**Hand-over after the visit to a hosting company**

They need a switched power strip that hangs upright at the rear of a server rack and takes no shelf space (a zero-U PDU). Their staff drive to the site to restart hung servers. They want to do it over the network, outlet by outlet. Volume is 10,000 a year.

**Power**
- 200 to 240 V, 16 A in total. A 16 A breaker upstream protects the feed.
- IEC 60320 faces: one C20 inlet, seven C13 outlets and one C19 outlet. Plugs at least 30 mm apart between centres.
- Outlets must stay as they were set if the control electronics fail.
- Total load readable at the strip in a dark aisle, and each outlet's state visible.

**Ports**
- RJ45 for network, for a sensor and for two links to other strips; RJ12 serial; USB-A.

**Fit**
- At most 1,100 mm long and 65 mm wide, standing at most 60 mm off the rack's sheet, controls included.
- The rack has two keyholes, one 622 mm above the other, in sheet of 1.5 to 2 mm. They take a peg with a 13 mm head and a 7 mm neck.
- The rack's bonding lead ends in an M3 ring lug, near the inlet.
- One person hangs or swaps the strip without tools. Mass at most 4 kg.

**Use**
- C13 plugs should come out at 10 to 50 N, C19 plugs at 15 to 60 N.
- Nothing may loosen under a pull of 50 N on a C13 or signal plug, or 60 N on a C19 or C20 plug.
- Some cords have locking hooks at their sides. We don't have a sample yet.
- A 12 mm finger must reach nothing live, and all metal that can be touched must be earthed.
- Dry indoor air, up to 50 °C behind the servers, running all year. No fans.

**Design reasoning**

**What sixteen amps and eight plugs ask for**

Three load cases matter. The first is 16 A through inlet, wiring and the C19 outlet, with up to 10 A at any C13. The second is a 60 N pull on a large plug, which the two keyholes must react. The third is a failure of the electronics, after which the outlets must not change.

**One column, with the relays behind it**

Two columns of upright C13 flanges, 34 mm wide, need 68 mm, and the limit is 65. Turned on their sides they would fit, but one column already fits the length, so two gain nothing.

From the foot come the C19 at 27.5 mm, the C13s from 96.1 to 308.5 mm at 35.4 mm pitch, the control panel round 437 mm, the supply board from 660 to 867 mm and the inlet at 955 mm. The body is 988 x 56 x 46 mm.

The relays could sit on a board of their own, wired to the outlets. That means 24 leads with 48 ends to make in every unit. Instead the relay board lies on ribs of the outlets, 25 mm behind the face, and the 24 contacts' tails pass through it and are soldered. Behind it, 18 mm remain for relays and rails.

**A housing that opens at the back**

A closed tube would hide the tails from the soldering iron. I use a U-shaped front channel, open at the back, with a U-shaped cover that slides in between its sides. The face and sides then show no seam.

Both are galvanised steel, 1.2 mm. Their area is about 0.21 m² after the openings: 0.21 x 1.2 x 7.85 = 2.0 kg. In 2 mm sheet they would weigh 3.3 kg and take the specified 3.23 kg to about 4.5 kg, over the limit.

**Hanging on two pegs**

The pegs stand at 183 and 805 mm. A 60 N pull at the C19 lies below the lower one and loads it with 60 x 777.5 / 622 = 75 N. The cover carries this between screws 328 mm apart, a bending moment of 6.1 Nm. A flat cover would see about 540 MPa at the peg's hole and yield. With legs 18 mm deep it sees about 29 MPa.

**Sixteen amps along the board**

Copper on the board is 0.07 mm thick on each side. To match a 5 mm² conductor, each of the three poles would need a track 36 mm wide on both sides, and the board is 52 mm. So line, neutral and earth each get a tinned copper comb, 6.3 x 0.8 mm, on edge behind the board: 16 / 5.04 = 3.2 A/mm². Hooked legs hold the combs in the board's slots for soldering. The earth tab is 4.8 mm wide and the others 6.3, so the earth terminal fits no other tab.

**Relays that stay put**

An ordinary relay drops out when its coil loses power, and eight servers would go with it. I choose latching relays: a pulse throws them and a magnet holds them. The price is that after a feed outage every closed outlet starts at once. Whether that trips the upstream breaker is open: I must ask for the servers' inrush. If it does, the outlets must restart in turn.

A current transformer measures the total. A shunt would put the metering circuit at mains potential; the transformer keeps it isolated.

**Outlets that hold their contacts**

A contact must go in from behind, yet not follow the plug out. Each outlet is therefore a cup and a core, both glass-filled nylon. A ledge in the core stops the contact's seat, the cup's floor backs it, and two hot-staked tongues close the pair. The contacts are 0.8 mm brass.

Outlets snap into the face with two arms each. On a C13, 50 N puts 25 N on an arm, about 1.5 mm off its middle: 25 x 1.5 / (8 x 1.43² / 6) = 14 MPa. The inlet's snaps are wings outside its walls, so the recess round its pins is not slit.

**Controls in the face**

A backlit display, three buttons, status lights and the six jacks sit on one controller board, 15 mm behind the face. A PC-ABS bezel covers the opening. Clear pipes carry the outlets' lights from the relay board to the face.

A 50 N pull on the serial plug would bow the board toward the face, so two spacers tie it to the cover between the jacks. That leaves a 44.5 mm span, and the board sees about 27 MPa at the jack's peg holes.

**Earth on every sheet**

The inlet's earth goes first to a stud in the channel, then to the earth rail. Toothed screw heads in bare countersinks earth the cover, and 22 dimples on its legs touch the channel's bare inside. An M3 thread beside the inlet takes the rack's lead under a thumb screw.

**Making the pieces**

- **Channel and cover:** turret-punched, brushed at the cut edges, folded, then powder coated outside. This asks for one bend radius and masked earth points.
- **End caps, contacts, pins and rails:** stamped. Contacts number 240,000 a year, which suits a progressive die.
- **Outlets, inlet, bezel, buttons, window and light pipes:** injection moulded, with draft. The cups need slides for snaps and side windows.
- **Pegs:** cold headed, with rolled threads.
- **Bought:** relays, converter, current transformer, display, jacks, switches, terminals and fasteners.

**Order of assembly**

1. Weld in the end caps, clinch standoffs and stud, coat.
2. Close the outlets over their contacts; snap them and the inlet into the face. Fit the earth lugs.
3. Bond in the light pipes, lay the relay board with its line rail over the tails, hook in the other rails and solder from behind.
4. Fit bezel, controller board and supply board.
5. Connect wires and ribbons, lay in the insulating liner and screw on the cover with its pegs.
6. Label, fit the thumb screw and test.

**Check against the brief**

- **Envelope:** met. 988 mm long of 1,100, 56 mm wide of 65, and 50.5 mm of 60 from the rack's sheet to the button tops. The thumb screw's head reaches 54 mm with a 0.8 mm lug under it.
- **Mass:** met, 3.23 kg as specified, of 4 kg allowed.
- **Faces and spacing:** met, 35.4 mm at the closest, for 30 asked.
- **Ports:** met, four RJ45, one RJ12 and one USB-A.
- **Keyholes:** met, 622 mm apart, with 0.3 to 0.8 mm of play on the sheet.
- **Swap without tools:** met for the strip, its plugs and the rack's bonding lead. An ordinary M3 screw would need a screwdriver for the lead, so each strip comes with a thumb screw in that thread. Its head is 8 mm across: the inlet's flange starts 4.5 mm from the thread's middle.
- **Hold in the keyholes:** missed. Only weight holds the strip down, so a knock from below could unhook it. So could an upward pull of 60 N on the inlet's cord, as the strip weighs 32 N. It needs a catch that blocks the lift until a hand releases it; its place at the keyholes has still to be worked out. That depends on how far the peg drops in the keyhole, which the brief doesn't give.
- **Outlets keep their state:** to be tested. Latching relays, which are not drawn on the bare boards, hold when the electronics stop or lose power, but a false pulse could still throw one; the coil drive must block it at resets.
- **Load and state visible:** met by the lit display and eight lights while the electronics run. If they fail, the lights go dark though the outlets stay on. The buyer must say whether the state has to show then too; if so, each light needs feeding from its own outlet.
- **16 A:** to be tested for heating. The rails run at 3.2 A/mm², but the line leg for the C19 narrows to 3 x 0.8 mm inside the board: 6.7 A/mm² over 1.8 mm. The tracks and relay that feed the C19 aren't drawn; their sizes for 16 A, and all ratings and creepage for 240 V, have to be worked out. There is no breaker in the strip, so one C13 can be overloaded between 10 and 16 A without a trip. A common C13 lead in a 16 A wall socket has no breaker of its own either, so I have added none, but the buyer must agree, or each C13 needs a 10 A fuse. A label beside the column marks each C13 10 A, and its relay, tracks and contacts must stand 16 A in the heating test.
- **Withdrawal force:** to be tested, also after heat ageing, as brass springs relax. I estimate 17 to 28 N for C13 and 21 to 34 N for C19.
- **Plug pulls:** to be tested on outlets, inlet and jacks. The stresses above are low: the nylon takes about 100 MPa, board and steel over 250. The inlet's wings see 15 x 14 / (1 x 7² / 6) = 26 MPa. The cover's local bending at the pegs has still to be worked out.
- **Locking hooks:** to be tested. Each side wall has an 8 x 4 mm window behind the flange, which must be matched to the cord.
- **Finger:** met. The outlet slots are at most 2.9 mm wide and the contacts start 5.5 mm behind the front. The inlet's pins are bare only with the cord out, when they are no longer fed.
- **Earthing:** to be tested, for resistance across the cover's joints. The shells of the network and USB jacks need a path to the channel, which the bare controller board doesn't show.
- **50 °C without fans:** to be tested. With an estimated 13 W and 0.146 m² of free surface at 8 W/m²K, the case runs about 11 K above the air; the inside runs hotter.
- **10,000 a year:** the processes suit it; not costed. Channel and cover are too long to tumble, so a brush breaks their cut edges by 0.2 mm. The C19 core is 4.5 mm thick where three walls meet and may sink there; a moulding trial must show if it needs coring.

I have not yet put the catch into the model that follows. It holds up the release.

design.py (build123d, millimetres) builds the pieces and their assembly, and ends with product, the parts list, where each made piece names the folder of its shop programs. Its other words: bodies: what moves as one, the first standing still; joins: how the copies of a body hold; joints: a tree, each at 0 in the pose drawn; stops: copies that meet at the end of a range; cables: drawn only; order: each copy with the way it comes from, and how far; show: about six seconds of the product at work; stands: false if it is held, hung or bolted down; mounted: what a wall, door or bench holds; yearly: how many are made in a year; spec: the ratings, loads, sizes and flows of such a product; tools: tool points with their payload. Part 1 of 2:

FILE: design.py
"""Switched zero-U rack PDU: one C20 inlet, seven C13 and one C19 outlet, each behind its own relay.

Places are x across the face, z up from the foot and y back from the face.
Pieces are built face up: X across, Y along the strip, Z out of the face.
"""
from math import atan2, cos, degrees, prod, radians, sin, tan

from build123d import *


# Housing
LENGTH, WIDTH, DEPTH = 988, 56, 46
SHEET, BEND_R, EDGE_BREAK = 1.2, 1.2, 0.2  # the cut edges of channel and cover are brushed before coating
INSIDE = WIDTH / 2 - SHEET
END_SLOT, END_SLOT_Z = (18, 1.6), 2.4
BOND_HOLE, STUD_AT = (-18.5, 954.5), (-18.5, 943)
THUMB_SCREW = (8, 7, 6)  # for the rack's bonding lead: head, its height, length; the inlet's flange starts 4.5 from its middle
M3, M3_CLEAR, M4, STANDOFF_D, COLLAR_H = 3, 3.6, 4, 4.2, 1.2
CLINCH_M3, CLINCH_M4 = (4.2, 6.3, 1.5), (5.4, 7.9, 2)  # hole, body, height
COVER_Y, COVER_LEG, COVER_PLAY = 44.6, 18, 0.4  # inner face of the back cover
DIMPLE_D, DIMPLE_AT, DIMPLE_PITCH, DIMPLE_COUNT = 3, 13, 96, 11  # on the cover's legs, against the bare inside of the channel
FLAT_HEAD = (5.2, 0.8)  # of the cover's screws, which lie flush so that the back seats on the rack
CAP_SIDE, CAP_BACK, CAP_BACK_W = 10, 14, 44  # flanges of the end cap
CAP_SIDE_Y, CAP_SCREW_X, CAP_SCREW_Z = (3, 27), 12, 9
PEG_Z, PEG_PITCH = 183, 622  # keyhole pegs
PEG_HEAD, PEG_NECK, PEG_SOCKET, PEG_R = (13, 2.5), (7, 2.5), (3, 2), 0.5  # for keyholes in sheet of 1.5 to 2
PEG_THREAD, PEG_RELIEF = 5, (3.1, 1)  # the relief lets the shoulder seat
LINER_Z, LINER_T, LINER_R, LINER_HOLE, LINER_NUT_HOLE = (16, 392), 0.4, 1, 7, 9
LABEL_W, LABEL_T, LABEL_R = 46, 0.2, 1
RATING_LABEL, SERIAL_LABEL = (736.5, 91), (679.5, 18)  # middle, length

# IEC 60320 faces. Outlines are (width, height, chamfer of the two lower corners, corner radius).
# leaf is a contact's width, room what its chamber leaves beside the free edges, chamber_r that chamber's corner, and arm the width of the snap arms.
# lift is how far the leaf without the tail ends short of the cup's floor
DRAFT, FLANGE_T, FLOOR, PANEL_PLAY, OUTLET_DEEP = 0.5, 2, 2.4, 0.4, 22
PIN_T = 2
C13 = dict(flange=(34, 27, 0, 1), body=(32, 24.5, 5, 1), well=(28.5, 21.3, 6.4, 3), boss=(23, 15.8, 4.8, 1.5), deep=OUTLET_DEEP,
           pins=[(-7, 2), (7, 2), (0, -2)], pin_w=4, leaf=5, room=0.2, turn=0, arm=8,  # line, neutral, earth
           lift=3, chamber_r=0, pockets=[(0, 5, 5.6, 2.6), (-6, -3.6, 3.6, 3), (6, -3.6, 3.6, 3)])
C19 = dict(flange=(40, 36, 0, 1), body=(37.2, 29.5, 0, 1), well=(34, 26, 0, 3), boss=(28, 20, 0, 2), deep=OUTLET_DEEP,
           pins=[(-6.5, 4), (6.5, 4), (0, -4)], pin_w=6, leaf=7, room=1.8, turn=90, arm=12,
           lift=2, chamber_r=0.8, pockets=[(-9.5, -4.2, 5.4, 7.6), (9.5, -4.2, 5.4, 7.6)])
C20 = dict(flange=(37, 29, 0, 1), body=(33, 23.2, 0, 1), well=(29, 21, 0, 2.5), deep=20,
           pins=[(6.5, 4), (-6.5, 4), (0, -4)], pin_w=6)
C13_X, C13_TOP, C13_PITCH, C13_COUNT = 6, 308.5, 35.4, 7
C13_AT = [(C13_X, C13_TOP - i * C13_PITCH) for i in range(C13_COUNT)]
C19_AT, C20_AT = (3.5, 27.5), (4.5, 955)
# printed "10 A" beside each C13: middle, length, width
C13_LABEL = (-18.3, C13_AT[C13_COUNT // 2][1], (C13_COUNT - 1) * C13_PITCH + C13["flange"][1], 12)
ARM_L, ARM_SLOT, BARB, BARB_L, CATCH = 17, 1.2, 1, 10, SHEET + 0.2  # snaps behind the coated face
WING_T, WING_H, WING_GAP, WING_POST, WING_R = 1, 7, 1, 2, 0.4  # the inlet's snaps, outside its top and bottom wall
WING_BARB = (13.7, 2.5, 0.9)  # from the middle, width, height
WING_Y = C20["body"][1] / 2 + WING_GAP + WING_T
LATCH = (8, 4)  # window behind the flange in each side wall, for the hooks of a locking cord
ROOF_R = 0.7  # fillet behind the face of the C19's core
GATE_Y, GATE_W, GATE_ROOM = 2, 4, 1  # the gate on the core's spigot, and the relief round its vestige in the cup's seat
CORE_SPIGOT, TONGUE, TONGUE_HEAD, CUP_RIB = 1, (6, 1.2), (7.6, 2.8, 0.8), (18, 1.2)
CORE_FOOT, CUP_BACK = OUTLET_DEEP - FLANGE_T + CORE_SPIGOT, OUTLET_DEEP - FLANGE_T + FLOOR
SLOT_PLAY, LEAD_IN = 0.5, 5  # the slots for the plug's pins
LIVE_PIN, EARTH_PIN, PIN_SEAT, PIN_TIP = 15, 18, 4, 1  # the earth pin makes first
PIN_SHOULDER, PIN_COVER, PIN_R, PRESS = (9, 1.6), 1.5, 0.3, 0.05
PIN_TAIL, PIN_EYE, PIN_WAIST = (7, 14), 3.2, (3, 2, 7)  # the waist (width, from, to) keeps the soldering heat from the nylon
PIN_PLACES = [Pos(x, y, FLANGE_T - C20["deep"]) for x, y in C20["pins"]]
PIN_EYE_AT = PIN_TAIL[0] / 2 - PIN_SEAT - PIN_TAIL[1]

# Outlet contacts, by depth behind the face: their tips lie 5.5 behind the front of the boss
STRIP, STRIP_R, CONTACT_W, THROAT, FLARE, FLARE_L = 0.8, 0.8, 5.4, 1.3, 30, 1.7
THROAT_Y, LEAF_Y, SEAT_Y, TAIL_Y, TAIL_TIP = 5.2, 14, (15, CORE_FOOT), 30.5, 1.2
TAIL_X = -(CONTACT_W - STRIP) / 2

# Rails: copper combs on edge behind the relay board, whose legs hook under it
RAIL_W, RAIL_T, RAIL_GAP, RAIL_FOOT, RAIL_END, RAIL_TIP = 6.3, 0.8, 7.5, 5, 6, 1
LEG_W, HOOK, HOOK_T = C13["leaf"], 2, 1.2
LINE_X, LINE_BELOW = -11.9, 24.5  # the line rail's legs stand beside the relays, below the outlet lights
TAB, EARTH_TAB = (6.3, 8, 1.8), (4.8, 6.4, 1.4)  # IEC 61210 tabs (width, length, detent hole); earth's terminal fits no other
PUSH_ON = (4.5, 2.7, 13)  # thickness, and what the terminal is wider and longer than its tab

# Outlet and status lights
LIGHT_ABOVE, LAST_LIGHT_Z = 18, 67.5
LIGHT_AT = [(0, z + LIGHT_ABOVE) for _, z in C13_AT] + [(0, LAST_LIGHT_Z)]
STATUS_X, STATUS_PITCH, STATUS_Z = 13, 4.5, 414
STATUS_AT = [(STATUS_X + i * STATUS_PITCH, STATUS_Z) for i in (-1, 0, 1)]
LIGHT_D, STATUS_D, PLAY, GAP = 4, 2.4, 0.2, 0.3
PIPE_D, PIPE_COLLAR, LED_ROOM = 3.4, (6, 1), 1.5

# Controller
BEZEL_Z, BEZEL_L, BEZEL_PROUD, BEZEL_SLOPE, WALL = 437, 211, 2.5, (3.5, 1.5), 2
OPENING, SPIGOT, SPIGOT_T, SPIGOT_END = (46, 188), 3, 1.3, 0.5  # in the face, under the bezel
BEZEL_BACK = WALL - BEZEL_PROUD
VIEW, VIEW_Z = (40, 41), 476
WINDOW_RIM, WINDOW_RIM_T, STACK_GAP = 2, 1.5, 0.5  # the gap behind window and button rims takes up the stack
LCD, LCD_HEADER, LCD_ROWS = (44, 52, 4.5), (15.2, 2.5), 47
BUTTON_D, BUTTON_PITCH, BUTTON_Z, BUTTON_PROUD, BUTTON_R = 7.5, 12.3, 437.5, 2, 2
BUTTON_AT = [(i * BUTTON_PITCH, BUTTON_Z) for i in (-1, 0, 1)]
BUTTON_RIM, SWITCH, PLUNGER_D, SWITCH_H, SWITCH_BORE, STROKE = (9.5, 1.2), (6, 6, 3.5), 3.5, 17, 1.5, 0.25
RESET_AT, RESET_D, RESET_TUBE = (-3, STATUS_Z), 1.6, (4.6, 11)
PORT_X, PORT_Z, PORT_Y = (-9.6, 9.6), (392, 371.5, 354), -1.5
NETWORK_AT, SERIAL_AT, USB_AT = (PORT_X[0], PORT_Z[0]), (PORT_X[0], PORT_Z[2]), (PORT_X[1], PORT_Z[2])
LINK_AT = [(PORT_X[1], PORT_Z[0]), (PORT_X[0], PORT_Z[1]), (PORT_X[1], PORT_Z[1])]  # sensor, link in, link out
LINK_LIGHT_Z = 381.5
LINK_LIGHT_AT = [(NETWORK_AT[0] + side * STATUS_PITCH, LINK_LIGHT_Z) for side in (-1, 1)]
NETWORK_JACK, LINK_JACK, SERIAL_JACK, USB_JACK, USB_RECESS = (16, 14.5), (16, 13), (13.5, 15), (14.5, 7.5), (17, 11.5, 1)
RJ45_W, RJ12_W, RJ_H, RJ_SLOTS, RJ_STEP = 11.9, 9.9, 6.8, (6.3, 4.06), 1.6  # IEC 60603-7 mouths
RJ_CATCH, RJ_FLOOR, RJ_NOSE = 2.4, 8.8, 11
RJ45_PEGS, RJ12_PEGS, RJ_PEG_HOLE, RJ_PEG_BELOW = 11.43, 10.16, 3.25, 4.445  # their snap pegs in the board
USB_MOUTH, USB_TONGUE = (12.5, 5.1, 9), (11.1, 1.8)  # USB type A
USB_LEGS, SHIELD_LEGS, LEG_HOLE = [(-6.6, -1.3), (6.6, -1.3), (0, 2.9)], [(-7.8, 0), (7.8, 0)], 1.3  # of the jacks' shells
BOSS_D, INSERT_D, INSERT_L, INSERT_DRAFT = 8, 4, 4, 0.7

# Boards: span along the strip, depth of the side toward the face, and fixings
BOARD_W, BOARD_T, BOARD_R, BOARD_HOLE, FIXING_X = 52, 1.6, 1, 3.2, 19
SLOT, SHARED_SLOT = (1.3, 0.7), (2.1, 1.3)  # for a tail, or a tail and a rail's leg: width, and length over the tail's
RELAY_Z, RELAY_Y = (16, 332), 25  # it lies on the outlets' ribs, and ends short of the controller
SUPPLY_Z, SUPPLY_Y = (660, 867), 8
STANDOFF_X, STANDOFF_Z = 21, 836
SUPPLY_HOLES = [(side * x, z) for x, z in ((STANDOFF_X, STANDOFF_Z), (FIXING_X, SERIAL_LABEL[0])) for side in (-1, 1)]
CONTROL_Z, CONTROL_Y, CONTROL_X, CONTROL_PITCH = (333, 541), 15, 18.5, 200
CONTROL_ENDS = [BEZEL_Z + side * CONTROL_PITCH / 2 for side in (-1, 1)]
CONTROL_HOLES = [(side * CONTROL_X, z) for z in CONTROL_ENDS for side in (-1, 1)]  # standoffs under the bezel, with spacers to the cover
BEZEL_ENDS = [(0, z) for z in CONTROL_ENDS]  # coarse clearance holes (ISO 273) in the board: the middle pair locates the bezel
BEZEL_HOLES = BEZEL_ENDS + [(side * CONTROL_X, 425) for side in (-1, 1)]
BOSS_NOTCH = (BOSS_D + 1, CONTROL_PITCH + BOSS_D + 1)  # in both ends of the opening
TIE_HOLES = [(side * FIXING_X, LINK_LIGHT_Z) for side in (-1, 1)]  # between the jacks: a pull on their plugs goes to the cover
SPACER_AF, SPACER_STUD, SPACER_TAP = 5.5, 6, 8
WASHER_M4 = (8, 4.3, 0.5)
CT, CT_HOLE, CT_AT = (24, 11, 25), 9, (8, 718)
MAINS_IN_Z, MAINS_IN_PITCH, MAINS_OUT_Z, MAINS_OUT_X, WIRE_HOLE = 858, 9.52, 847, 8, 3
SUPPLY_HEADER, CONTROL_HEADERS, RELAY_HEADER = (0, 669), [(0, 528.5), (4, 424)], (19, 318.5)
SADDLE, SADDLE_BASE, SADDLE_WALL, SADDLE_SLIT = (17, 5, 25), (19, 12, 1.5), 1.5, 3
WIRE_D = 4.2  # 2.5 mm2, double insulated because it passes over the low-voltage boards
LUG_T, LUG_RING, LUG_BARREL, LUG_TURN, NUT_H = 0.8, 8, (5, 6, 18), 40, 3.2

RELAY_BACK, SUPPLY_BACK, CONTROL_BACK = RELAY_Y + BOARD_T, SUPPLY_Y + BOARD_T, CONTROL_Y + BOARD_T
COVER_OUT = COVER_Y + SHEET
PEG_AT = [(0, PEG_Z), (0, PEG_Z + PEG_PITCH)]
CAP_SCREWS = [(x, z) for z in (CAP_SCREW_Z, LENGTH - CAP_SCREW_Z) for x in (-CAP_SCREW_X, CAP_SCREW_X)]
COVER_SCREWS = CAP_SCREWS + CONTROL_HOLES + TIE_HOLES + SUPPLY_HOLES[2:]
LINER_HOLES = CONTROL_HOLES[:2] + TIE_HOLES
DIMPLE_Z = [LENGTH / 2 + (i - (DIMPLE_COUNT - 1) / 2) * DIMPLE_PITCH for i in range(DIMPLE_COUNT)]
SADDLE_AT = [(C20_AT[0], 895, SHEET), (-7, 600, SHEET), (-7, 404, CONTROL_BACK)]  # they hold the mains wires
CUT_OUTS = [(C13, at) for at in C13_AT] + [(C19, C19_AT), (C20, C20_AT)]
UP = (Align.CENTER, Align.CENTER, Align.MIN)
DOWN = (Align.CENTER, Align.CENTER, Align.MAX)


def front(x=0, z=0, y=0):
    """Place of a piece whose Z points out of the face."""
    return Location((x, y, z), (90, 0, 0))


def rear(x=0, z=0, y=0):
    """Place of a piece whose Z points to the back."""
    return front(x, z, y) * Rot(0, 180, 0)


def channel_line(half, top, bottom, t):
    """Middle line of a U with its web's outer face at top and its legs' ends at bottom."""
    x, web = half - t / 2, top + (t / 2 if bottom > top else -t / 2)
    return [(-x, bottom), (-x, web), (x, web), (x, bottom)]


FRONT_LINE = channel_line(WIDTH / 2, 0, -DEPTH, SHEET)
COVER_LINE = channel_line(INSIDE - COVER_PLAY, 0, COVER_LEG, SHEET)
LINER_LINE = channel_line(INSIDE - COVER_PLAY - SHEET - PLAY, 0, COVER_Y - RELAY_BACK, LINER_T)
CAP_LINE = channel_line(INSIDE, 0, CAP_SIDE, SHEET)
CAP_BACK_LINE = [(SHEET, SHEET / 2), (COVER_Y - SHEET / 2, SHEET / 2), (COVER_Y - SHEET / 2, CAP_BACK)]
FOOT_LINE = [(RAIL_T / 2, 0), (RAIL_T / 2, RAIL_T / 2 - RAIL_END), (2 * RAIL_T + RAIL_FOOT, RAIL_T / 2 - RAIL_END)]
LEAF_LINE = [(TAIL_X, -SEAT_Y[1]), (TAIL_X, -LEAF_Y), (-(THROAT + STRIP) / 2, -THROAT_Y),
             (-(THROAT + STRIP) / 2 - FLARE_L * sin(radians(FLARE)), FLARE_L * cos(radians(FLARE)) - THROAT_Y)]


def seat_line(kind):
    """Middle line of the U that joins a contact's two leaves."""
    return channel_line(CONTACT_W / 2, kind["leaf"] / 2 + STRIP_R + STRIP, -kind["leaf"] / 2, STRIP)


def contact_places(kind, at):
    """Line, neutral and earth contact of one outlet, in the plane of the face."""
    return [Pos(at[0] + x, at[1] + y) * Rot(0, 0, kind["turn"]) for x, y in kind["pins"]]


def tails(kind, at):
    """Where those contacts' tails pass through the relay board."""
    return [place * Pos(TAIL_X, 0) for place in contact_places(kind, at)]


def tongues(kind):
    """Where the core's two tongues pass through the cup's floor."""
    return [(0, side * (kind["boss"][1] - TONGUE[1] - PLAY) / 2) for side in (-1, 1)]


def pole_rail(pole, tab):
    """Neutral or earth: a leg beside each C13's tail, and a foot on the C19's."""
    legs = [tails(C13, at)[pole].position for at in reversed(C13_AT)]
    end = tails(C19, C19_AT)[pole].position.Y + STRIP / 2 + RAIL_END
    return dict(x=legs[0].X - STRIP / 2 - RAIL_T, legs=[leg.Y for leg in legs], end=end, foot=True, tab=tab)


LINE_LEGS = [z - LINE_BELOW for _, z in reversed(LIGHT_AT)]
RAILS = {"Line": dict(x=LINE_X, legs=LINE_LEGS, end=LINE_LEGS[0] - RAIL_END, foot=False, tab=TAB),
         "Neutral": pole_rail(1, TAB), "Earth": pole_rail(2, EARTH_TAB)}
RAIL_MID = RAIL_GAP + RAIL_W / 2


def tab_root(rail):
    return rail["legs"][-1] + LEG_W / 2 + RAIL_TIP


def rail_outline(rail):
    """Corners along the strip and out from the board's back: legs, then the tab."""
    notch, (w, length, _), root = BOARD_T + PLAY, rail["tab"], tab_root(rail)
    leg = [(-HOOK, -RAIL_GAP), (-HOOK, 0), (0, 0), (0, notch), (-HOOK, notch), (-HOOK, notch + HOOK_T),
           (LEG_W - HOOK, notch + HOOK_T), (LEG_W - HOOK, 0), (LEG_W, 0), (LEG_W, -RAIL_GAP)]
    side = [(root - RAIL_TIP, RAIL_W / 2), (root, w / 2), (root + length - RAIL_TIP, w / 2), (root + length, w / 2 - RAIL_TIP)]
    return [(rail["end"], -RAIL_GAP), *[(z - LEG_W / 2 + a, b) for z in rail["legs"] for a, b in leg],
            *[(a, b - RAIL_MID) for a, b in side[1:]], *[(a, -b - RAIL_MID) for a, b in reversed(side)], (rail["end"], -RAIL_GAP - RAIL_W)]


def tail_slots(kind, at):
    """Plated slots as (x, z, width, length); a C13's neutral and earth tails share theirs with a rail's leg."""
    places = [tail.position for tail in tails(kind, at)]
    if kind is C19:
        return [(p.X, p.Y, kind["leaf"] + SLOT[1], SLOT[0]) for p in places]
    return [(p.X - (w - SLOT[0]) / 2, p.Y, w, kind["leaf"] + over) for p, (w, over) in zip(places, (SLOT, SHARED_SLOT, SHARED_SLOT))]


LINE_SLOTS = [(LINE_X + RAIL_T / 2, z, SLOT[0], LEG_W + SLOT[1]) for z in reversed(LINE_LEGS)]


def jack_pegs(span):
    return [(side * span / 2, -RJ_PEG_BELOW) for side in (-1, 1)]


def bent(line, t, r):
    """Section of a sheet along its middle line, with inside radius r."""
    points = [Vector(point) for point in line]
    rights = [(b - a).normalized().cross(Vector(0, 0, 1)) for a, b in zip(points, points[1:])]
    mitres = [(a + b) * t / 2 / (1 + a.dot(b)) for a, b in zip(rights[:1] + rights, rights + rights[-1:])]
    with BuildSketch() as section:
        Polygon([p + m for p, m in zip(points, mitres)] + [p - m for p, m in zip(points, mitres)][::-1], align=None)
        for point, mitre, a, b in zip(points[1:], mitres[1:], rights, rights[1:]):
            outward = mitre if a.cross(b).Z > 0 else -mitre
            fillet(section.vertices().sort_by_distance(point + outward)[0], r + t)
            fillet(section.vertices().sort_by_distance(point - outward)[0], r)
    return section.sketch


def outline(w, h, corner, r):
    with BuildSketch() as shape:
        Rectangle(w, h)
        if corner:
            chamfer(shape.vertices().group_by(Axis.Y)[0], corner)
        if r:
            fillet(shape.vertices(), r)
    return shape.sketch


def core_seat(kind):
    """Recess in the cup's floor for the core's spigot, with a relief where the core is gated."""
    with BuildSketch() as shape:
        add(outline(*kind["boss"]))
        with Locations((kind["boss"][0] / 2, GATE_Y)):
            RectangleRounded(2 * GATE_ROOM, GATE_W + 2 * GATE_ROOM, GATE_ROOM / 2)
    return shape.sketch


def cut_out(kind):
    return kind["body"][0] + PANEL_PLAY, (2 * WING_Y if kind is C20 else kind["body"][1]) + PANEL_PLAY


# Housing

def make_channel(line):
    """A U of the housing's length, with the cut edges of its rims and ends broken."""
    with BuildPart() as p:
        with BuildSketch(Plane.XZ):
            add(bent(line, SHEET, BEND_R))
        extrude(amount=-LENGTH)
        rims = p.faces().filter_by(Axis.Z).sort_by(SortBy.AREA)[:2]
        chamfer(rims.edges().filter_by(Axis.Y) + p.faces().filter_by(Axis.Y).edges(), EDGE_BREAK)
    return p.part


def make_front_channel():
    with BuildPart() as p:
        add(make_channel(FRONT_LINE))
        with Locations((*BOND_HOLE, -SHEET)):
            Cylinder((M3 + SHEET) / 2, COLLAR_H, align=DOWN)
        with BuildSketch():
            for kind, at in CUT_OUTS:
                with Locations(at):
                    Rectangle(*cut_out(kind))
            with Locations((0, BEZEL_Z)):
                Rectangle(*OPENING)
                Rectangle(*BOSS_NOTCH)
            with Locations((0, END_SLOT_Z), (0, LENGTH - END_SLOT_Z)):
                SlotOverall(*END_SLOT)
            for d, places in ((LIGHT_D + PLAY, LIGHT_AT), (STANDOFF_D, SUPPLY_HOLES + CONTROL_HOLES), (M4, [STUD_AT]), (M3, [BOND_HOLE])):
                with Locations(places):
                    Circle(d / 2)
        extrude(amount=-SHEET - COLLAR_H, mode=Mode.SUBTRACT)
    return p.part

def make_end_cap():
    """Lies as at the foot: side flanges for the spot welds, a back flange for two clinch nuts."""
    with BuildPart() as p:
        with BuildSketch(Plane.XZ.offset(-CAP_SIDE_Y[0])):
            add(bent(CAP_LINE, SHEET, BEND_R))
        extrude(amount=CAP_SIDE_Y[0] - CAP_SIDE_Y[1])
        with BuildSketch(Plane.YZ):
            add(bent(CAP_BACK_LINE, SHEET, BEND_R))
        extrude(amount=CAP_BACK_W / 2, both=True)
        with Locations((0, SHEET)):
            Box(2 * (INSIDE - SHEET - BEND_R), COVER_Y - 2 * SHEET - BEND_R, SHEET, align=(Align.CENTER, Align.MIN, Align.MIN))
        with Locations([front(*at, COVER_Y) for at in CAP_SCREWS[:2]]):
            Hole(CLINCH_M3[0] / 2, SHEET)
    return p.part

def make_back_cover():
    with BuildPart() as p:
        add(make_channel(COVER_LINE))
        # the dimples bond the two long seams; they are drawn line to line, without the walls' spring
        for x, mode in ((INSIDE - COVER_PLAY, Mode.ADD), (INSIDE - COVER_PLAY - SHEET, Mode.SUBTRACT)):
            with Locations([Location((side * x, z, DIMPLE_AT), (0, side * 90, 0)) for z in DIMPLE_Z for side in (-1, 1)]):
                Cone(DIMPLE_D / 2 + COVER_PLAY, DIMPLE_D / 2, COVER_PLAY, align=UP, mode=mode)
        with Locations([Pos(at) * Rot(180, 0, 0) for at in COVER_SCREWS]):
            CounterSinkHole(M3_CLEAR / 2, FLAT_HEAD[0] / 2, SHEET, 90)
        with Locations(PEG_AT):
            Hole(CLINCH_M4[0] / 2)
    return p.part


def make_liner():
    with BuildPart() as p:
        with BuildSketch(Plane.XZ.offset(-LINER_Z[0])):
            add(bent(LINER_LINE, LINER_T, LINER_R))
        extrude(amount=LINER_Z[0] - LINER_Z[1])
        with Locations(LINER_HOLES):
            Hole(LINER_HOLE / 2)
        with Locations(PEG_AT[0]):
            Hole(LINER_NUT_HOLE / 2)
    return p.part


def make_peg():
    """Shouldered button for the rack's keyhole, with an M4 stud."""
    with BuildPart() as p:
        Cylinder(PEG_NECK[0] / 2, PEG_NECK[1], align=UP)
        with Locations((0, 0, PEG_NECK[1])):
            Cylinder(PEG_HEAD[0] / 2, PEG_HEAD[1], align=UP)
        fillet(p.edges().filter_by(GeomType.CIRCLE).group_by(SortBy.RADIUS)[-1], PEG_R)
        Cylinder(PEG_RELIEF[0] / 2, PEG_RELIEF[1], align=DOWN)
        with Locations((0, 0, -PEG_RELIEF[1])):
            Cylinder(M4 / 2, PEG_THREAD - PEG_RELIEF[1], align=DOWN)
        with BuildSketch(Plane.XY.offset(PEG_NECK[1] + PEG_HEAD[1])):
            RegularPolygon(PEG_SOCKET[0] / 2, 6, major_radius=False)
        extrude(amount=-PEG_SOCKET[1], mode=Mode.SUBTRACT)
    return p.part


def make_label(length, width=LABEL_W):
    with BuildPart() as p:
        with BuildSketch():
            RectangleRounded(width, length, LABEL_R)
        extrude(amount=LABEL_T)
    return p.part


# Inlet and outlets

def make_well(kind):
    """The room that the plug takes."""
    with BuildPart() as p:
        with BuildSketch(Plane.XY.offset(FLANGE_T - kind["deep"])):
            add(outline(*kind["well"]))
        extrude(amount=kind["deep"], taper=-DRAFT)
    return p.part


def make_shell(kind):
    """Flange and cup, with latch windows in the side walls."""
    with BuildPart() as p:
        with BuildSketch():
            add(outline(*kind["flange"]))
        extrude(amount=FLANGE_T, taper=4 * DRAFT)
        with BuildSketch():
            add(outline(*kind["body"]))
        extrude(amount=FLANGE_T - kind["deep"] - FLOOR, taper=DRAFT)
        add(make_well(kind), mode=Mode.SUBTRACT)
        Box(kind["flange"][0], *LATCH, align=DOWN, mode=Mode.SUBTRACT)
    return p.part


def make_outlet(kind):
    """Cup of a C13 or C19 outlet. Slots free a snap arm in the top and the bottom wall.
    Its floor seats the core and backs the contacts; two ribs seat the relay board."""
    half = kind["body"][1] / 2
    with BuildPart() as p:
        add(make_shell(kind))
        with BuildSketch(Plane.YZ):
            Polygon((half - BARB, -CATCH), (half - BARB, -CATCH - BARB_L), (half + BARB, -CATCH - BARB), (half + BARB, -CATCH), align=None)
            mirror(about=Plane.YZ)
        extrude(amount=kind["arm"] / 2, both=True)
        with BuildSketch(Plane.XZ):
            Rectangle(kind["arm"] + 2 * ARM_SLOT, ARM_L, align=(Align.CENTER, Align.MAX))
            with Locations((0, -CATCH)):
                Rectangle(kind["arm"], ARM_L, align=(Align.CENTER, Align.MAX), mode=Mode.SUBTRACT)
        extrude(amount=half + BARB, both=True, mode=Mode.SUBTRACT)
        with BuildSketch(Plane.XY.offset(-CORE_FOOT)):
            add(core_seat(kind))
        extrude(amount=CORE_SPIGOT, mode=Mode.SUBTRACT)
        with BuildSketch(Plane.XY.offset(-CORE_FOOT)):
            with Locations(tails(kind, (0, 0))):
                Rectangle(STRIP + PLAY, kind["leaf"] + PLAY)
            with Locations(tongues(kind)):
                Rectangle(TONGUE[0] + PLAY, TONGUE[1] + PLAY)
        extrude(amount=-FLOOR, mode=Mode.SUBTRACT)
        with BuildSketch(Plane.XY.offset(-CUP_BACK)), GridLocations(0, kind["body"][1] - 2 * CUP_RIB[1], 1, 2):
            Rectangle(*CUP_RIB)
        extrude(amount=CUP_BACK - RELAY_Y, taper=2 * DRAFT)
    return p.part


def chamber(kind, length):
    """Section of a contact's chamber, from its end beside the leaves' free edges."""
    return Pos(0, length / 2) * outline(CONTACT_W, length, 0, kind["chamber_r"])


def make_core(kind, staked=True):
    """IEC 60320 C13 or C19 boss with three contact chambers; a ledge in each holds the contact's seat against the plug's pull.
    Two tongues are hot-staked behind the cup's floor."""
    length, ledge = kind["leaf"] + kind["room"] + STRIP_R, SEAT_Y[0]
    chambers = [place * Pos(0, -kind["leaf"] / 2 - kind["room"]) for place in contact_places(kind, (0, 0))]
    with BuildPart() as p:
        with BuildSketch(Plane.XY.offset(-CORE_FOOT)):
            add(outline(*kind["boss"]))
        extrude(amount=CORE_FOOT + FLANGE_T, taper=DRAFT)
        with BuildSketch():
            with Locations(chambers):
                add(chamber(kind, length))
            for x, y, w, h in kind["pockets"]:
                with Locations((x, y)):
                    RectangleRounded(w, h, 1)
        extrude(amount=-CORE_FOOT, taper=-DRAFT, mode=Mode.SUBTRACT)
        if kind["chamber_r"]:
            fillet(p.edges().filter_by_position(Axis.Z, -ROOF_R, ROOF_R), ROOF_R)
        with BuildSketch(Plane.XY.offset(-ledge)), Locations(chambers):
            add(chamber(kind, length + STRIP + PLAY))
        extrude(amount=ledge - CORE_FOOT, taper=-DRAFT, mode=Mode.SUBTRACT)
        with BuildSketch(), Locations(contact_places(kind, (0, 0))):
            Rectangle(PIN_T + SLOT_PLAY, kind["pin_w"] + SLOT_PLAY)
        extrude(amount=FLANGE_T, taper=-LEAD_IN, mode=Mode.SUBTRACT)
        with BuildSketch(Plane.XY.offset(-CORE_FOOT)), Locations(tongues(kind)):
            Rectangle(*TONGUE)
        extrude(amount=CORE_FOOT - CUP_BACK - (0 if staked else prod(TONGUE_HEAD) / prod(TONGUE)), taper=DRAFT)
        if staked:
            with Locations([(*at, -CUP_BACK) for at in tongues(kind)]):
                Box(*TONGUE_HEAD, align=DOWN)
    return p.part


def make_contact(kind):
    """Two leaves that stand closer than the plug's pin is thick, a U that joins them, and a pointed solder tail.
    Only the tail's half stands on the cup's floor: the chamber's wall reaches past the other half, as a creepage barrier to the next pole."""
    with BuildPart() as p:
        with BuildSketch(Plane.XZ):
            add(bent([(TAIL_X, -TAIL_Y), *LEAF_LINE[1:]], STRIP, STRIP_R))
            add(bent([(-x, z) for x, z in LEAF_LINE], STRIP, STRIP_R))
        extrude(amount=kind["leaf"] / 2, both=True)
        chamfer(p.edges().filter_by(Axis.X).group_by(Axis.Z)[0], TAIL_TIP)
        with BuildSketch(Plane.XY.offset(-SEAT_Y[1])):
            add(bent(seat_line(kind), STRIP, STRIP_R))
        extrude(amount=SEAT_Y[1] - SEAT_Y[0], dir=(0, 0, 1))
        with Locations((0, 0, -SEAT_Y[1])):
            Box(CONTACT_W, 2 * kind["leaf"], kind["lift"], align=(Align.MIN, Align.CENTER, Align.MIN), mode=Mode.SUBTRACT)
    return p.part


def make_inlet_body():
    """IEC 60320 C20 panel inlet, with a pad round each pin. Its recess is not slit: a post above and below it carries two snap wings."""
    (x, width, height), root = WING_BARB, WING_Y - WING_T / 2
    with BuildPart() as p:
        Box(WING_POST, 2 * WING_Y, CATCH, align=DOWN)
        with BuildSketch(Plane.XY.offset(-CATCH)) as wings:
            Rectangle(WING_POST, 2 * WING_Y)
            with GridLocations(0, 2 * root, 1, 2):
                Rectangle(C20["body"][0], WING_T)
            fillet(wings.vertices().filter_by_position(Axis.X, -WING_POST, WING_POST), WING_R)
        extrude(amount=-WING_H, taper=DRAFT)
        with BuildSketch(Plane.YZ.offset(x), Plane.YZ.offset(-x - width)):
            Polygon((root, -CATCH), (root, -CATCH - WING_H), (WING_Y + height, -CATCH - height), (WING_Y + height, -CATCH), align=None)
            mirror(about=Plane.YZ)
        extrude(amount=width, dir=(1, 0, 0))
        add(make_well(C20), mode=Mode.SUBTRACT)
        add(make_shell(C20))
        with Locations(PIN_PLACES):
            Box(PIN_SHOULDER[0] + 2 * PIN_COVER, PIN_T + 2 * PIN_COVER, PIN_SEAT, align=DOWN)
    return p.part


def make_inlet():
    """Moulded over the pins, whose shoulders lie buried in its floor."""
    with BuildPart() as p:
        add(make_inlet_body())
        with Locations(PIN_PLACES):
            add(make_pin(LIVE_PIN), mode=Mode.SUBTRACT)
    return p.part


def pin_outline(length):
    """Corners of an inlet pin, from the floor of the well: solder tail, shoulder and blade."""
    w, tail, waist, shoulder = (size / 2 for size in (C20["pin_w"], PIN_TAIL[0], PIN_WAIST[0], PIN_SHOULDER[0]))
    end, far, near = (-PIN_SEAT - size for size in (PIN_TAIL[1], PIN_WAIST[2], PIN_WAIST[1]))
    low, high = -(PIN_SEAT + PIN_SHOULDER[1]) / 2, -(PIN_SEAT - PIN_SHOULDER[1]) / 2
    right = [(tail, end), (tail, far), (waist, far), (waist, near), (tail, near), (tail, low), (shoulder, low), (shoulder, high),
             (w, high), (w, length - PIN_TIP), (w - PIN_TIP, length)]
    return right + [(-x, y) for x, y in reversed(right)]


def make_pin(length):
    with BuildPart() as p:
        with BuildSketch(Plane.XZ) as blank:
            Polygon(pin_outline(length), align=None)
            fillet(blank.vertices(), PIN_R)
            with Locations((0, PIN_EYE_AT)):
                Circle(PIN_EYE / 2, mode=Mode.SUBTRACT)
        extrude(amount=PIN_T / 2, both=True)
    return p.part


def make_rail(rail):
    """From its left face and the board's back. Its legs go through the board's slots and slide down until their hooks catch."""
    _, length, hole = rail["tab"]
    with BuildPart() as p:
        with BuildSketch(Plane.YZ):
            Polygon(rail_outline(rail)[::-1], align=None)
            with Locations((tab_root(rail) + length / 2, -RAIL_MID)):
                Circle(hole / 2, mode=Mode.SUBTRACT)
        extrude(amount=RAIL_T, dir=(1, 0, 0))
        if rail["foot"]:
            with BuildSketch(Plane.XY.offset(-RAIL_GAP)), Locations((0, rail["end"])):
                add(bent(FOOT_LINE, RAIL_T, RAIL_T))
            extrude(amount=RAIL_W, dir=(0, 0, -1))
            with Locations((2 * RAIL_T, rail["end"] - RAIL_END)):
                Box(RAIL_FOOT, RAIL_T, RAIL_GAP, align=(Align.MIN, Align.MIN, Align.MAX))
    return p.part


def make_light_pipe(nose_d, nose, length, collar):
    """Its shoulder is bonded behind the panel, and its foot ends clear of the LED."""
    with BuildPart() as p:
        with BuildSketch():
            Circle(nose_d / 2)
        extrude(amount=nose, taper=DRAFT)
        with BuildSketch():
            Circle(PIPE_D / 2)
        extrude(amount=-length, taper=DRAFT)
        if collar:
            Cylinder(PIPE_COLLAR[0] / 2, PIPE_COLLAR[1], align=DOWN)
    return p.part


def make_outlet_pipe():
    return make_light_pipe(LIGHT_D, SHEET + 0.5, RELAY_Y - SHEET - LED_ROOM, True)


def make_status_pipe():
    return make_light_pipe(STATUS_D, WALL, CONTROL_Y - BEZEL_BACK - LED_ROOM, False)


# Controller

def make_bezel():
    """Its rim lies on the face, and its spigot and bosses pass through the opening."""
    w, length = OPENING[0] - 2 * GAP, OPENING[1] - 2 * SPIGOT_END
    with BuildPart() as p:
        with BuildSketch(Plane.XZ.offset(-BEZEL_Z)):
            Rectangle(WIDTH, BEZEL_PROUD - BEZEL_SLOPE[1], align=(Align.CENTER, Align.MIN))
            with Locations((0, BEZEL_PROUD)):
                Trapezoid(WIDTH, BEZEL_SLOPE[1], degrees(atan2(*BEZEL_SLOPE[::-1])), align=(Align.CENTER, Align.MAX))
        extrude(amount=BEZEL_L / 2, both=True)
        with BuildSketch(), Locations((0, BEZEL_Z)):
            Rectangle(w, length)
        extrude(amount=-SPIGOT, taper=2 * DRAFT)
        with BuildSketch(Plane.XY.offset(-BEZEL_BACK)):
            with Locations((0, BEZEL_Z)):
                Rectangle(w - 2 * SPIGOT_T, length - 2 * SPIGOT_T)
            with Locations((0, VIEW_Z)):
                Rectangle(OPENING[0], LCD[1] + 2 * STACK_GAP)
        extrude(amount=BEZEL_BACK - SPIGOT, taper=-2 * DRAFT, mode=Mode.SUBTRACT)
        # bosses for the inserts, cored down to the wall
        with BuildSketch(Plane.XY.offset(-BEZEL_BACK)), Locations(BEZEL_HOLES):
            Circle(BOSS_D / 2)
        extrude(amount=BEZEL_BACK - CONTROL_Y, taper=2 * DRAFT)
        with BuildSketch(Plane.XY.offset(-CONTROL_Y)), Locations(BEZEL_HOLES):
            Circle(INSERT_D / 2)
        extrude(amount=CONTROL_Y - BEZEL_BACK, taper=INSERT_DRAFT, mode=Mode.SUBTRACT)
        # guide for a pin on its way to the reset switch
        with BuildSketch(Plane.XY.offset(-BEZEL_BACK)), Locations(RESET_AT):
            Circle(RESET_TUBE[0] / 2)
        extrude(amount=-RESET_TUBE[1], taper=2 * DRAFT)
        with BuildSketch(Plane.XY.offset(-BEZEL_BACK)), Locations(RESET_AT):
            Circle(RESET_D / 2)
        extrude(amount=-RESET_TUBE[1], taper=-2 * DRAFT, mode=Mode.SUBTRACT)
        # openings
        with BuildSketch(Plane.XY.offset(-BEZEL_BACK)):
            with Locations((0, VIEW_Z)):
                Rectangle(VIEW[0] + 2 * GAP, VIEW[1] + 2 * GAP)
            for (w, h), places in ((NETWORK_JACK, [NETWORK_AT]), (LINK_JACK, LINK_AT), (SERIAL_JACK, [SERIAL_AT]), (USB_JACK, [USB_AT])):
                with Locations(places):
                    Rectangle(w + 2 * GAP, h + 2 * GAP)
            for d, places in ((BUTTON_D + 2 * GAP, BUTTON_AT), (STATUS_D + PLAY / 2, STATUS_AT + LINK_LIGHT_AT), (RESET_D, [RESET_AT])):
                with Locations(places):
                    Circle(d / 2)
        extrude(amount=WALL, taper=-2 * DRAFT, mode=Mode.SUBTRACT)
        with Locations((*USB_AT, BEZEL_PROUD)):
            Box(*USB_RECESS, align=DOWN, mode=Mode.SUBTRACT)
    return p.part


def make_window():
    with BuildPart() as p:
        with BuildSketch():
            Rectangle(VIEW[0] + PLAY, VIEW[1] + PLAY)
        extrude(amount=WALL, taper=2 * DRAFT)
        Box(VIEW[0] + 2 * WINDOW_RIM, VIEW[1] + 2 * WINDOW_RIM, WINDOW_RIM_T, align=DOWN)
    return p.part


def make_button():
    """It sits on the switch's plunger; its rim stands clear of the bezel and only keeps it captive."""
    with BuildPart() as p:
        with BuildSketch():
            Circle(BUTTON_D / 2)
        extrude(amount=STACK_GAP + WALL + BUTTON_PROUD, taper=DRAFT)
        fillet(p.edges().sort_by(Axis.Z)[-1], BUTTON_R)
        Cylinder(BUTTON_RIM[0] / 2, BUTTON_RIM[1], align=DOWN)
        with Locations((0, 0, SWITCH_H - CONTROL_Y + BEZEL_BACK + STACK_GAP)):
            Cylinder(PLUNGER_D / 2 - PRESS, SWITCH_H, align=DOWN, mode=Mode.SUBTRACT)
    return p.part


# Bare boards

def make_board(span, holes, slots=()):
    with BuildPart() as p:
        with BuildSketch():
            with Locations((0, sum(span) / 2)):
                RectangleRounded(BOARD_W, span[1] - span[0], BOARD_R)
            for at in holes:
                with Locations(at):
                    Circle(BOARD_HOLE / 2, mode=Mode.SUBTRACT)
            for x, z, w, length in slots:
                with Locations((x, z)):
                    SlotOverall(max(w, length), min(w, length), rotation=90 * (length > w), mode=Mode.SUBTRACT)
        extrude(amount=BOARD_T)
    return p.part


def make_relay_board():
    return make_board(RELAY_Z, [], LINE_SLOTS + [slot for outlet in CUT_OUTS[:-1] for slot in tail_slots(*outlet)])


def make_supply_board():
    with BuildPart() as p:
        add(make_board(SUPPLY_Z, SUPPLY_HOLES))
        with Locations((-MAINS_OUT_X, MAINS_OUT_Z), (MAINS_OUT_X, MAINS_OUT_Z)):
            Hole(WIRE_HOLE / 2)
    return p.part

def make_controller_board():
    with BuildPart() as p:
        add(make_board(CONTROL_Z, CONTROL_HOLES + BEZEL_HOLES + TIE_HOLES))
        with Locations(BEZEL_ENDS):
            Hole(M3_CLEAR / 2)
        for span, places in ((RJ45_PEGS, [NETWORK_AT, *LINK_AT]), (RJ12_PEGS, [SERIAL_AT])):
            with Locations(places), Locations(jack_pegs(span)):
                Hole(RJ_PEG_HOLE / 2)
        for at, legs in ((USB_AT, USB_LEGS), (NETWORK_AT, SHIELD_LEGS)):
            with Locations(at), Locations(legs):
                Hole(LEG_HOLE / 2)
    return p.part


# Bought parts

def make_jack(size, mouth, pegs):
    """Top-entry modular jack, latch down, from its face."""
    top = (RJ_H + 2 * RJ_STEP) / 2
    hang = (Align.CENTER, Align.MAX, Align.MAX)
    with BuildPart() as p:
        Box(*size, CONTROL_Y - PORT_Y, align=DOWN)
        with Locations((0, 0, PORT_Y - CONTROL_Y)), Locations(jack_pegs(pegs)):
            Cylinder((RJ_PEG_HOLE - PLAY) / 2, 2 * BOARD_T, align=DOWN)
        with Locations((0, top)):
            Box(mouth, RJ_H, RJ_FLOOR, align=hang, mode=Mode.SUBTRACT)
            Box(RJ_SLOTS[0], RJ_H + RJ_STEP, RJ_NOSE, align=hang, mode=Mode.SUBTRACT)
            Box(RJ_SLOTS[1], 2 * top, RJ_NOSE, align=hang, mode=Mode.SUBTRACT)
        with Locations((0, top, -RJ_CATCH)):
            Box(RJ_SLOTS[0], 2 * top, RJ_NOSE - RJ_CATCH, align=hang, mode=Mode.SUBTRACT)
    return p.part

def make_usb_jack():
    with BuildPart() as p:
        Box(*USB_JACK, CONTROL_Y - PORT_Y, align=DOWN)
        Box(*USB_MOUTH, align=DOWN, mode=Mode.SUBTRACT)
        with Locations((0, USB_TONGUE[1] / 2 + PLAY, -1)):
            Box(*USB_TONGUE, USB_MOUTH[2], align=DOWN)
    return p.part


def make_display():
    """Backlit module on two pin headers, from the board."""
    top = CONTROL_Y - BEZEL_BACK - WINDOW_RIM_T - STACK_GAP
    with BuildPart() as p:
        with Locations((0, 0, top)):
            Box(*LCD, align=DOWN)
        with GridLocations(0, LCD_ROWS, 1, 2):
            Box(*LCD_HEADER, top - LCD[2], align=UP)
    return p.part


def make_switch():
    with BuildPart() as p:
        Box(*SWITCH, align=UP)
        with Locations((0, 0, SWITCH[2])):
            Hole((PLUNGER_D + PLAY) / 2, SWITCH_BORE)
    return p.part


def make_plunger():
    with BuildPart() as p:
        with Locations((0, 0, SWITCH_H)):
            Cylinder(PLUNGER_D / 2, SWITCH_H - SWITCH[2] + SWITCH_BORE - STROKE, align=DOWN)
    return p.part


def make_current_transformer():
    with BuildPart() as p:
        Box(*CT, align=UP)
        fillet(p.edges().filter_by(Axis.Y).group_by(Axis.Z)[-1], CT[0] / 2 - 1)
        with Locations(front(z=CT[2] - CT[0] / 2)):
            Hole(CT_HOLE / 2)
    return p.part


def make_push_on(tab):
    w, length, _ = tab
    with BuildPart() as p:
        Box(PUSH_ON[0], length + PUSH_ON[2], w + PUSH_ON[1], align=(Align.CENTER, Align.MIN, Align.CENTER))
        Box(RAIL_T - PRESS, length, w, align=(Align.CENTER, Align.MIN, Align.CENTER), mode=Mode.SUBTRACT)
    return p.part


def make_saddle():
    with BuildPart() as p:
        Box(*SADDLE_BASE, align=UP)
        Box(*SADDLE, align=UP)
        with Locations((0, 0, SADDLE_BASE[2])):
            Box(SADDLE[0] - 2 * SADDLE_WALL, SADDLE[1], SADDLE[2] - SADDLE_BASE[2] - SADDLE_WALL, align=UP, mode=Mode.SUBTRACT)
            Box(SADDLE_SLIT, *SADDLE[1:], align=UP, mode=Mode.SUBTRACT)
    return p.part


def make_ring_lug():
    d, start, end = LUG_BARREL
    with BuildPart() as p:
        with BuildSketch():
            Circle(LUG_RING / 2)
            Rectangle(d - 1, start + 1, align=(Align.CENTER, Align.MAX))
            Circle(4.3 / 2, mode=Mode.SUBTRACT)
        extrude(amount=LUG_T)
        with Locations(front(z=d / 2, y=-start)):
            Cylinder(d / 2, end - start, align=UP)
    return p.part


def make_spacer(length, tap):
    with BuildPart() as p:
        with BuildSketch():
            RegularPolygon(SPACER_AF / 2, 6, major_radius=False, rotation=30)
        extrude(amount=length)
        with Locations((0, 0, length)):
            Hole(M3 / 2, tap)
        if tap < length:
            Cylinder(M3 / 2, SPACER_STUD, align=DOWN)
    return p.part


def make_sleeve(d, bore, *span):
    """Standoff, insert, washer or stud between two heights."""
    with BuildPart() as p:
        with BuildSketch(Plane.XY.offset(span[0])):
            Circle(d / 2)
            if bore:
                Circle(bore / 2, mode=Mode.SUBTRACT)
        extrude(amount=span[1] - span[0])
    return p.part


def make_clinch_nut(thread, shank, body, height):
    with BuildPart() as p:
        Cylinder(body / 2, height, align=UP)
        Cylinder(shank / 2, 0.9, align=DOWN)
        Hole(thread / 2)
    return p.part


def make_nut():
    with BuildPart() as p:
        with BuildSketch():
            RegularPolygon(7 / 2, 6, major_radius=False)
        extrude(amount=NUT_H)
        Hole(M4 / 2)
    return p.part


def make_screw():
    """ISO 7045 M3 x 6."""
    with BuildPart() as p:
        Cylinder(5.6 / 2, 2.4, align=UP)
        fillet(p.edges().sort_by(Axis.Z)[-1], 1.3)
        Cylinder(M3 / 2, 6, align=DOWN)
        with Locations((0, 0, 2.4)), PolarLocations(0, 2, angular_range=180):
            Box(3, 0.7, 1.4, align=DOWN, mode=Mode.SUBTRACT)
    return p.part


def make_thumb_screw():
    """Its knurl is not drawn."""
    d, height, length = THUMB_SCREW
    with BuildPart() as p:
        Cylinder(d / 2, height, align=UP)
        fillet(p.edges().sort_by(Axis.Z)[-1], 0.5)
        Cylinder(M3 / 2, length, align=DOWN)
    return p.part


def make_flat_screw():
    """M3 x 6 with an undercut countersunk head."""
    with BuildPart() as p:
        Cone(M3_CLEAR / 2, FLAT_HEAD[0] / 2, FLAT_HEAD[1], align=DOWN)
        Cylinder(M3 / 2, 6, align=DOWN)
        with PolarLocations(0, 2, angular_range=180):
            Box(2.4, 0.7, 1.2, align=DOWN, mode=Mode.SUBTRACT)
    return p.part


TAB_AT = [(rail["x"] + RAIL_T / 2, tab_root(rail), RELAY_BACK + RAIL_MID) for rail in RAILS.values()]
PIN_AT = [(C20_AT[0] + x, C20_AT[1] + z, C20["deep"] - FLANGE_T) for x, z in C20["pins"]]
WASHER_Y = [SHEET, SHEET + WASHER_M4[2] + LUG_T + NUT_H]
LUG_Y = [y + WASHER_M4[2] for y in WASHER_Y]
LUG_AT = [rear(*STUD_AT, LUG_Y[0]) * Rot(0, 0, -LUG_TURN), rear(*STUD_AT, LUG_Y[1])]
SPACERS = {"Supply spacer": (COVER_Y - SUPPLY_BACK, SPACER_TAP), "Controller spacer": (COVER_Y - CONTROL_BACK, SPACER_TAP),
           "Tie spacer": (COVER_Y - CONTROL_BACK,) * 2}  # length and depth of the tapped hole

if __name__ == "__main__":
    end_cap, peg, live_pin = make_end_cap(), make_peg(), make_pin(LIVE_PIN)
    c13, c13_core = make_outlet(C13), make_core(C13)
    c13_contact, c19_contact, outlet_pipe, status_pipe = make_contact(C13), make_contact(C19), make_outlet_pipe(), make_status_pipe()
    button, switch, plunger, link_jack = make_button(), make_switch(), make_plunger(), make_jack(LINK_JACK, RJ45_W, RJ45_PEGS)
    screw, flat_screw, nut, lug, push_on, saddle = make_screw(), make_flat_screw(), make_nut(), make_ring_lug(), make_push_on(TAB), make_saddle()
    cap_nut, peg_nut = make_clinch_nut(M3, *CLINCH_M3), make_clinch_nut(M4, *CLINCH_M4)
    earth_washer, insert = make_sleeve(*WASHER_M4[:2], 0, WASHER_M4[2]), make_sleeve(INSERT_D, M3, -INSERT_L, 0)
    standoff, control_standoff = (make_sleeve(STANDOFF_D, M3, 0, y) for y in (SUPPLY_Y, CONTROL_Y))
    supply_spacer, control_spacer, tie_spacer = (make_spacer(*size) for size in SPACERS.values())
    assembly = Compound(children=[
        front() * make_front_channel(),  # Front channel-1
        Location() * end_cap,  # End cap-1
        Location((0, 0, LENGTH), (0, 180, 0)) * end_cap,  # End cap-2
        front(y=COVER_OUT) * make_back_cover(),  # Back cover-1
        front(y=COVER_Y) * make_liner(),  # Liner-1
        *[rear(*at, COVER_OUT) * peg for at in PEG_AT],  # Peg
        *[front(*at, COVER_Y) * peg_nut for at in PEG_AT],  # Peg nut
        *[front(*at, COVER_Y - SHEET) * cap_nut for at in CAP_SCREWS],  # Cap nut
        *[rear(*at, COVER_OUT) * flat_screw for at in COVER_SCREWS],  # Cover screw
        front(0, RATING_LABEL[0]) * make_label(RATING_LABEL[1]),  # Rating label-1
        front(0, SERIAL_LABEL[0]) * make_label(SERIAL_LABEL[1]),  # Serial label-1
        front(*C13_LABEL[:2]) * make_label(*C13_LABEL[2:]),  # C13 label-1
        front(*BOND_HOLE) * make_thumb_screw(),  # Thumb screw-1
        front(*C20_AT) * make_inlet(),  # C20 inlet-1
        *[front(*at) * live_pin for at in PIN_AT[:2]],  # Inlet pin
        front(*PIN_AT[2]) * make_pin(EARTH_PIN),  # Earth pin-1
        *[front(*at) * c13 for at in C13_AT],  # C13 outlet
        *[front(*at) * c13_core for at in C13_AT],  # C13 core
        *[front() * place * c13_contact for at in C13_AT for place in contact_places(C13, at)],  # C13 contact
        front(*C19_AT) * make_outlet(C19),  # C19 outlet-1
        front(*C19_AT) * make_core(C19),  # C19 core-1
        *[front() * place * c19_contact for place in contact_places(C19, C19_AT)],  # C19 contact
        *[front(*at, SHEET) * outlet_pipe for at in LIGHT_AT],  # Outlet light pipe
        front(y=RELAY_BACK) * make_relay_board(),  # Relay board-1
        front(RAILS["Line"]["x"], y=RELAY_BACK) * make_rail(RAILS["Line"]),  # Line rail-1
        front(RAILS["Neutral"]["x"], y=RELAY_BACK) * make_rail(RAILS["Neutral"]),  # Neutral rail-1
        front(RAILS["Earth"]["x"], y=RELAY_BACK) * make_rail(RAILS["Earth"]),  # Earth rail-1
        *[front(*at) * push_on for at in TAB_AT[:2]],  # Push-on terminal
        front(*TAB_AT[2]) * make_push_on(EARTH_TAB),  # Earth terminal-1
        *[rear(*at) * saddle for at in SADDLE_AT],  # Wire saddle
        rear(*STUD_AT) * make_sleeve(M4, 0, 0, 12),  # Earth stud-1
        *[rear(*STUD_AT, y) * earth_washer for y in WASHER_Y],  # Earth washer
        *[place * lug for place in LUG_AT],  # Earth lug
        *[rear(*STUD_AT, y + LUG_T) * nut for y in LUG_Y],  # Earth nut
        *[rear(*at) * standoff for at in SUPPLY_HOLES],  # Standoff
        rear(y=SUPPLY_Y) * make_supply_board(),  # Supply board-1
        rear(*CT_AT, SUPPLY_BACK) * make_current_transformer(),  # Current transformer-1
        *[rear(*at, SUPPLY_BACK) * screw for at in SUPPLY_HOLES[:2]],  # Supply screw
        *[rear(*at, SUPPLY_BACK) * supply_spacer for at in SUPPLY_HOLES[2:]],  # Supply spacer
        front() * make_bezel(),  # Bezel-1
        *[rear(*at, CONTROL_Y) * insert for at in BEZEL_HOLES],  # Insert
        front(0, VIEW_Z, BEZEL_BACK) * make_window(),  # Window-1
        *[front(*at, BEZEL_BACK) * status_pipe for at in STATUS_AT + LINK_LIGHT_AT],  # Status light pipe
        *[rear(*at) * control_standoff for at in CONTROL_HOLES],  # Controller standoff
        front(y=CONTROL_BACK) * make_controller_board(),  # Controller board-1
        front(0, VIEW_Z, CONTROL_Y) * make_display(),  # Display-1
        *[front(*at, CONTROL_Y) * switch for at in BUTTON_AT],  # Switch
        *[front(*at, CONTROL_Y) * plunger for at in BUTTON_AT],  # Switch plunger
        *[front(*at, BEZEL_BACK + STACK_GAP) * button for at in BUTTON_AT],  # Button
        front(*NETWORK_AT, PORT_Y) * make_jack(NETWORK_JACK, RJ45_W, RJ45_PEGS),  # Network jack-1
        *[front(*at, PORT_Y) * link_jack for at in LINK_AT],  # Link jack
        front(*SERIAL_AT, PORT_Y) * make_jack(SERIAL_JACK, RJ12_W, RJ12_PEGS),  # Serial jack-1
        front(*USB_AT, PORT_Y) * make_usb_jack(),  # USB jack-1
        *[rear(*at, CONTROL_BACK) * screw for at in BEZEL_HOLES],  # Controller screw
        *[rear(*at, CONTROL_BACK) * control_spacer for at in CONTROL_HOLES],  # Controller spacer
        *[front(*at, CONTROL_Y) * screw for at in TIE_HOLES],  # Tie screw
        *[rear(*at, CONTROL_BACK) * tie_spacer for at in TIE_HOLES],  # Tie spacer
    ])


def copies(name, count):
    return [f"{name}-{i + 1}" for i in range(count)]


def made(name, material, finish, **more):
    return {name: {"folder": name.lower().replace(" ", "_"), "material": material, "finish": finish, **more}}


def bought(name, what, finish, material, grams, **more):
    return {name: {"bought": what, "finish": finish, "material": material, "grams": grams, **more}}


def spacer(name, length, tap):
    stud = tap < length
    threads = [{"male": False, "d": M3, "pitch": 0.5, "from": [0, 0, length], "to": [0, 0, length - tap]}]
    threads += [{"male": True, "d": M3, "pitch": 0.5, "from": [0, 0, 0], "to": [0, 0, -SPACER_STUD]}] * stud
    return bought(name, f"hex spacer M3 x {length:.0f}, {'male' if stud else 'female'}-female", "nickel", "brass", round(length / 5), threads=threads)


def put(names, way, travel=60):
    return {"put": names, "from": way, "travel": travel}


def cable(d, finish, *points):
    """Each point is (x, z, y) and the way that the cable runs there."""
    return {"d": d, "finish": finish, "through": [["frame", [x, y, z], way] for (x, z, y), way in points]}


def down(*points):
    return [(point, DOWNWARD) for point in points]


def through(saddle, place):
    """Just above and below a saddle, in its left (-1), middle or right place."""
    x, z, y = SADDLE_AT[saddle]
    return [(x + place * (WIRE_D + PLAY), z + side * SADDLE[1], y + SADDLE[2] - WIRE_D) for side in (1, -1)]


def loom(place):
    """The way of a mains wire past the controller."""
    x, _, y = through(2, place)[0]
    return [*through(1, place), (x, CONTROL_Z[1], y), *through(2, place)]
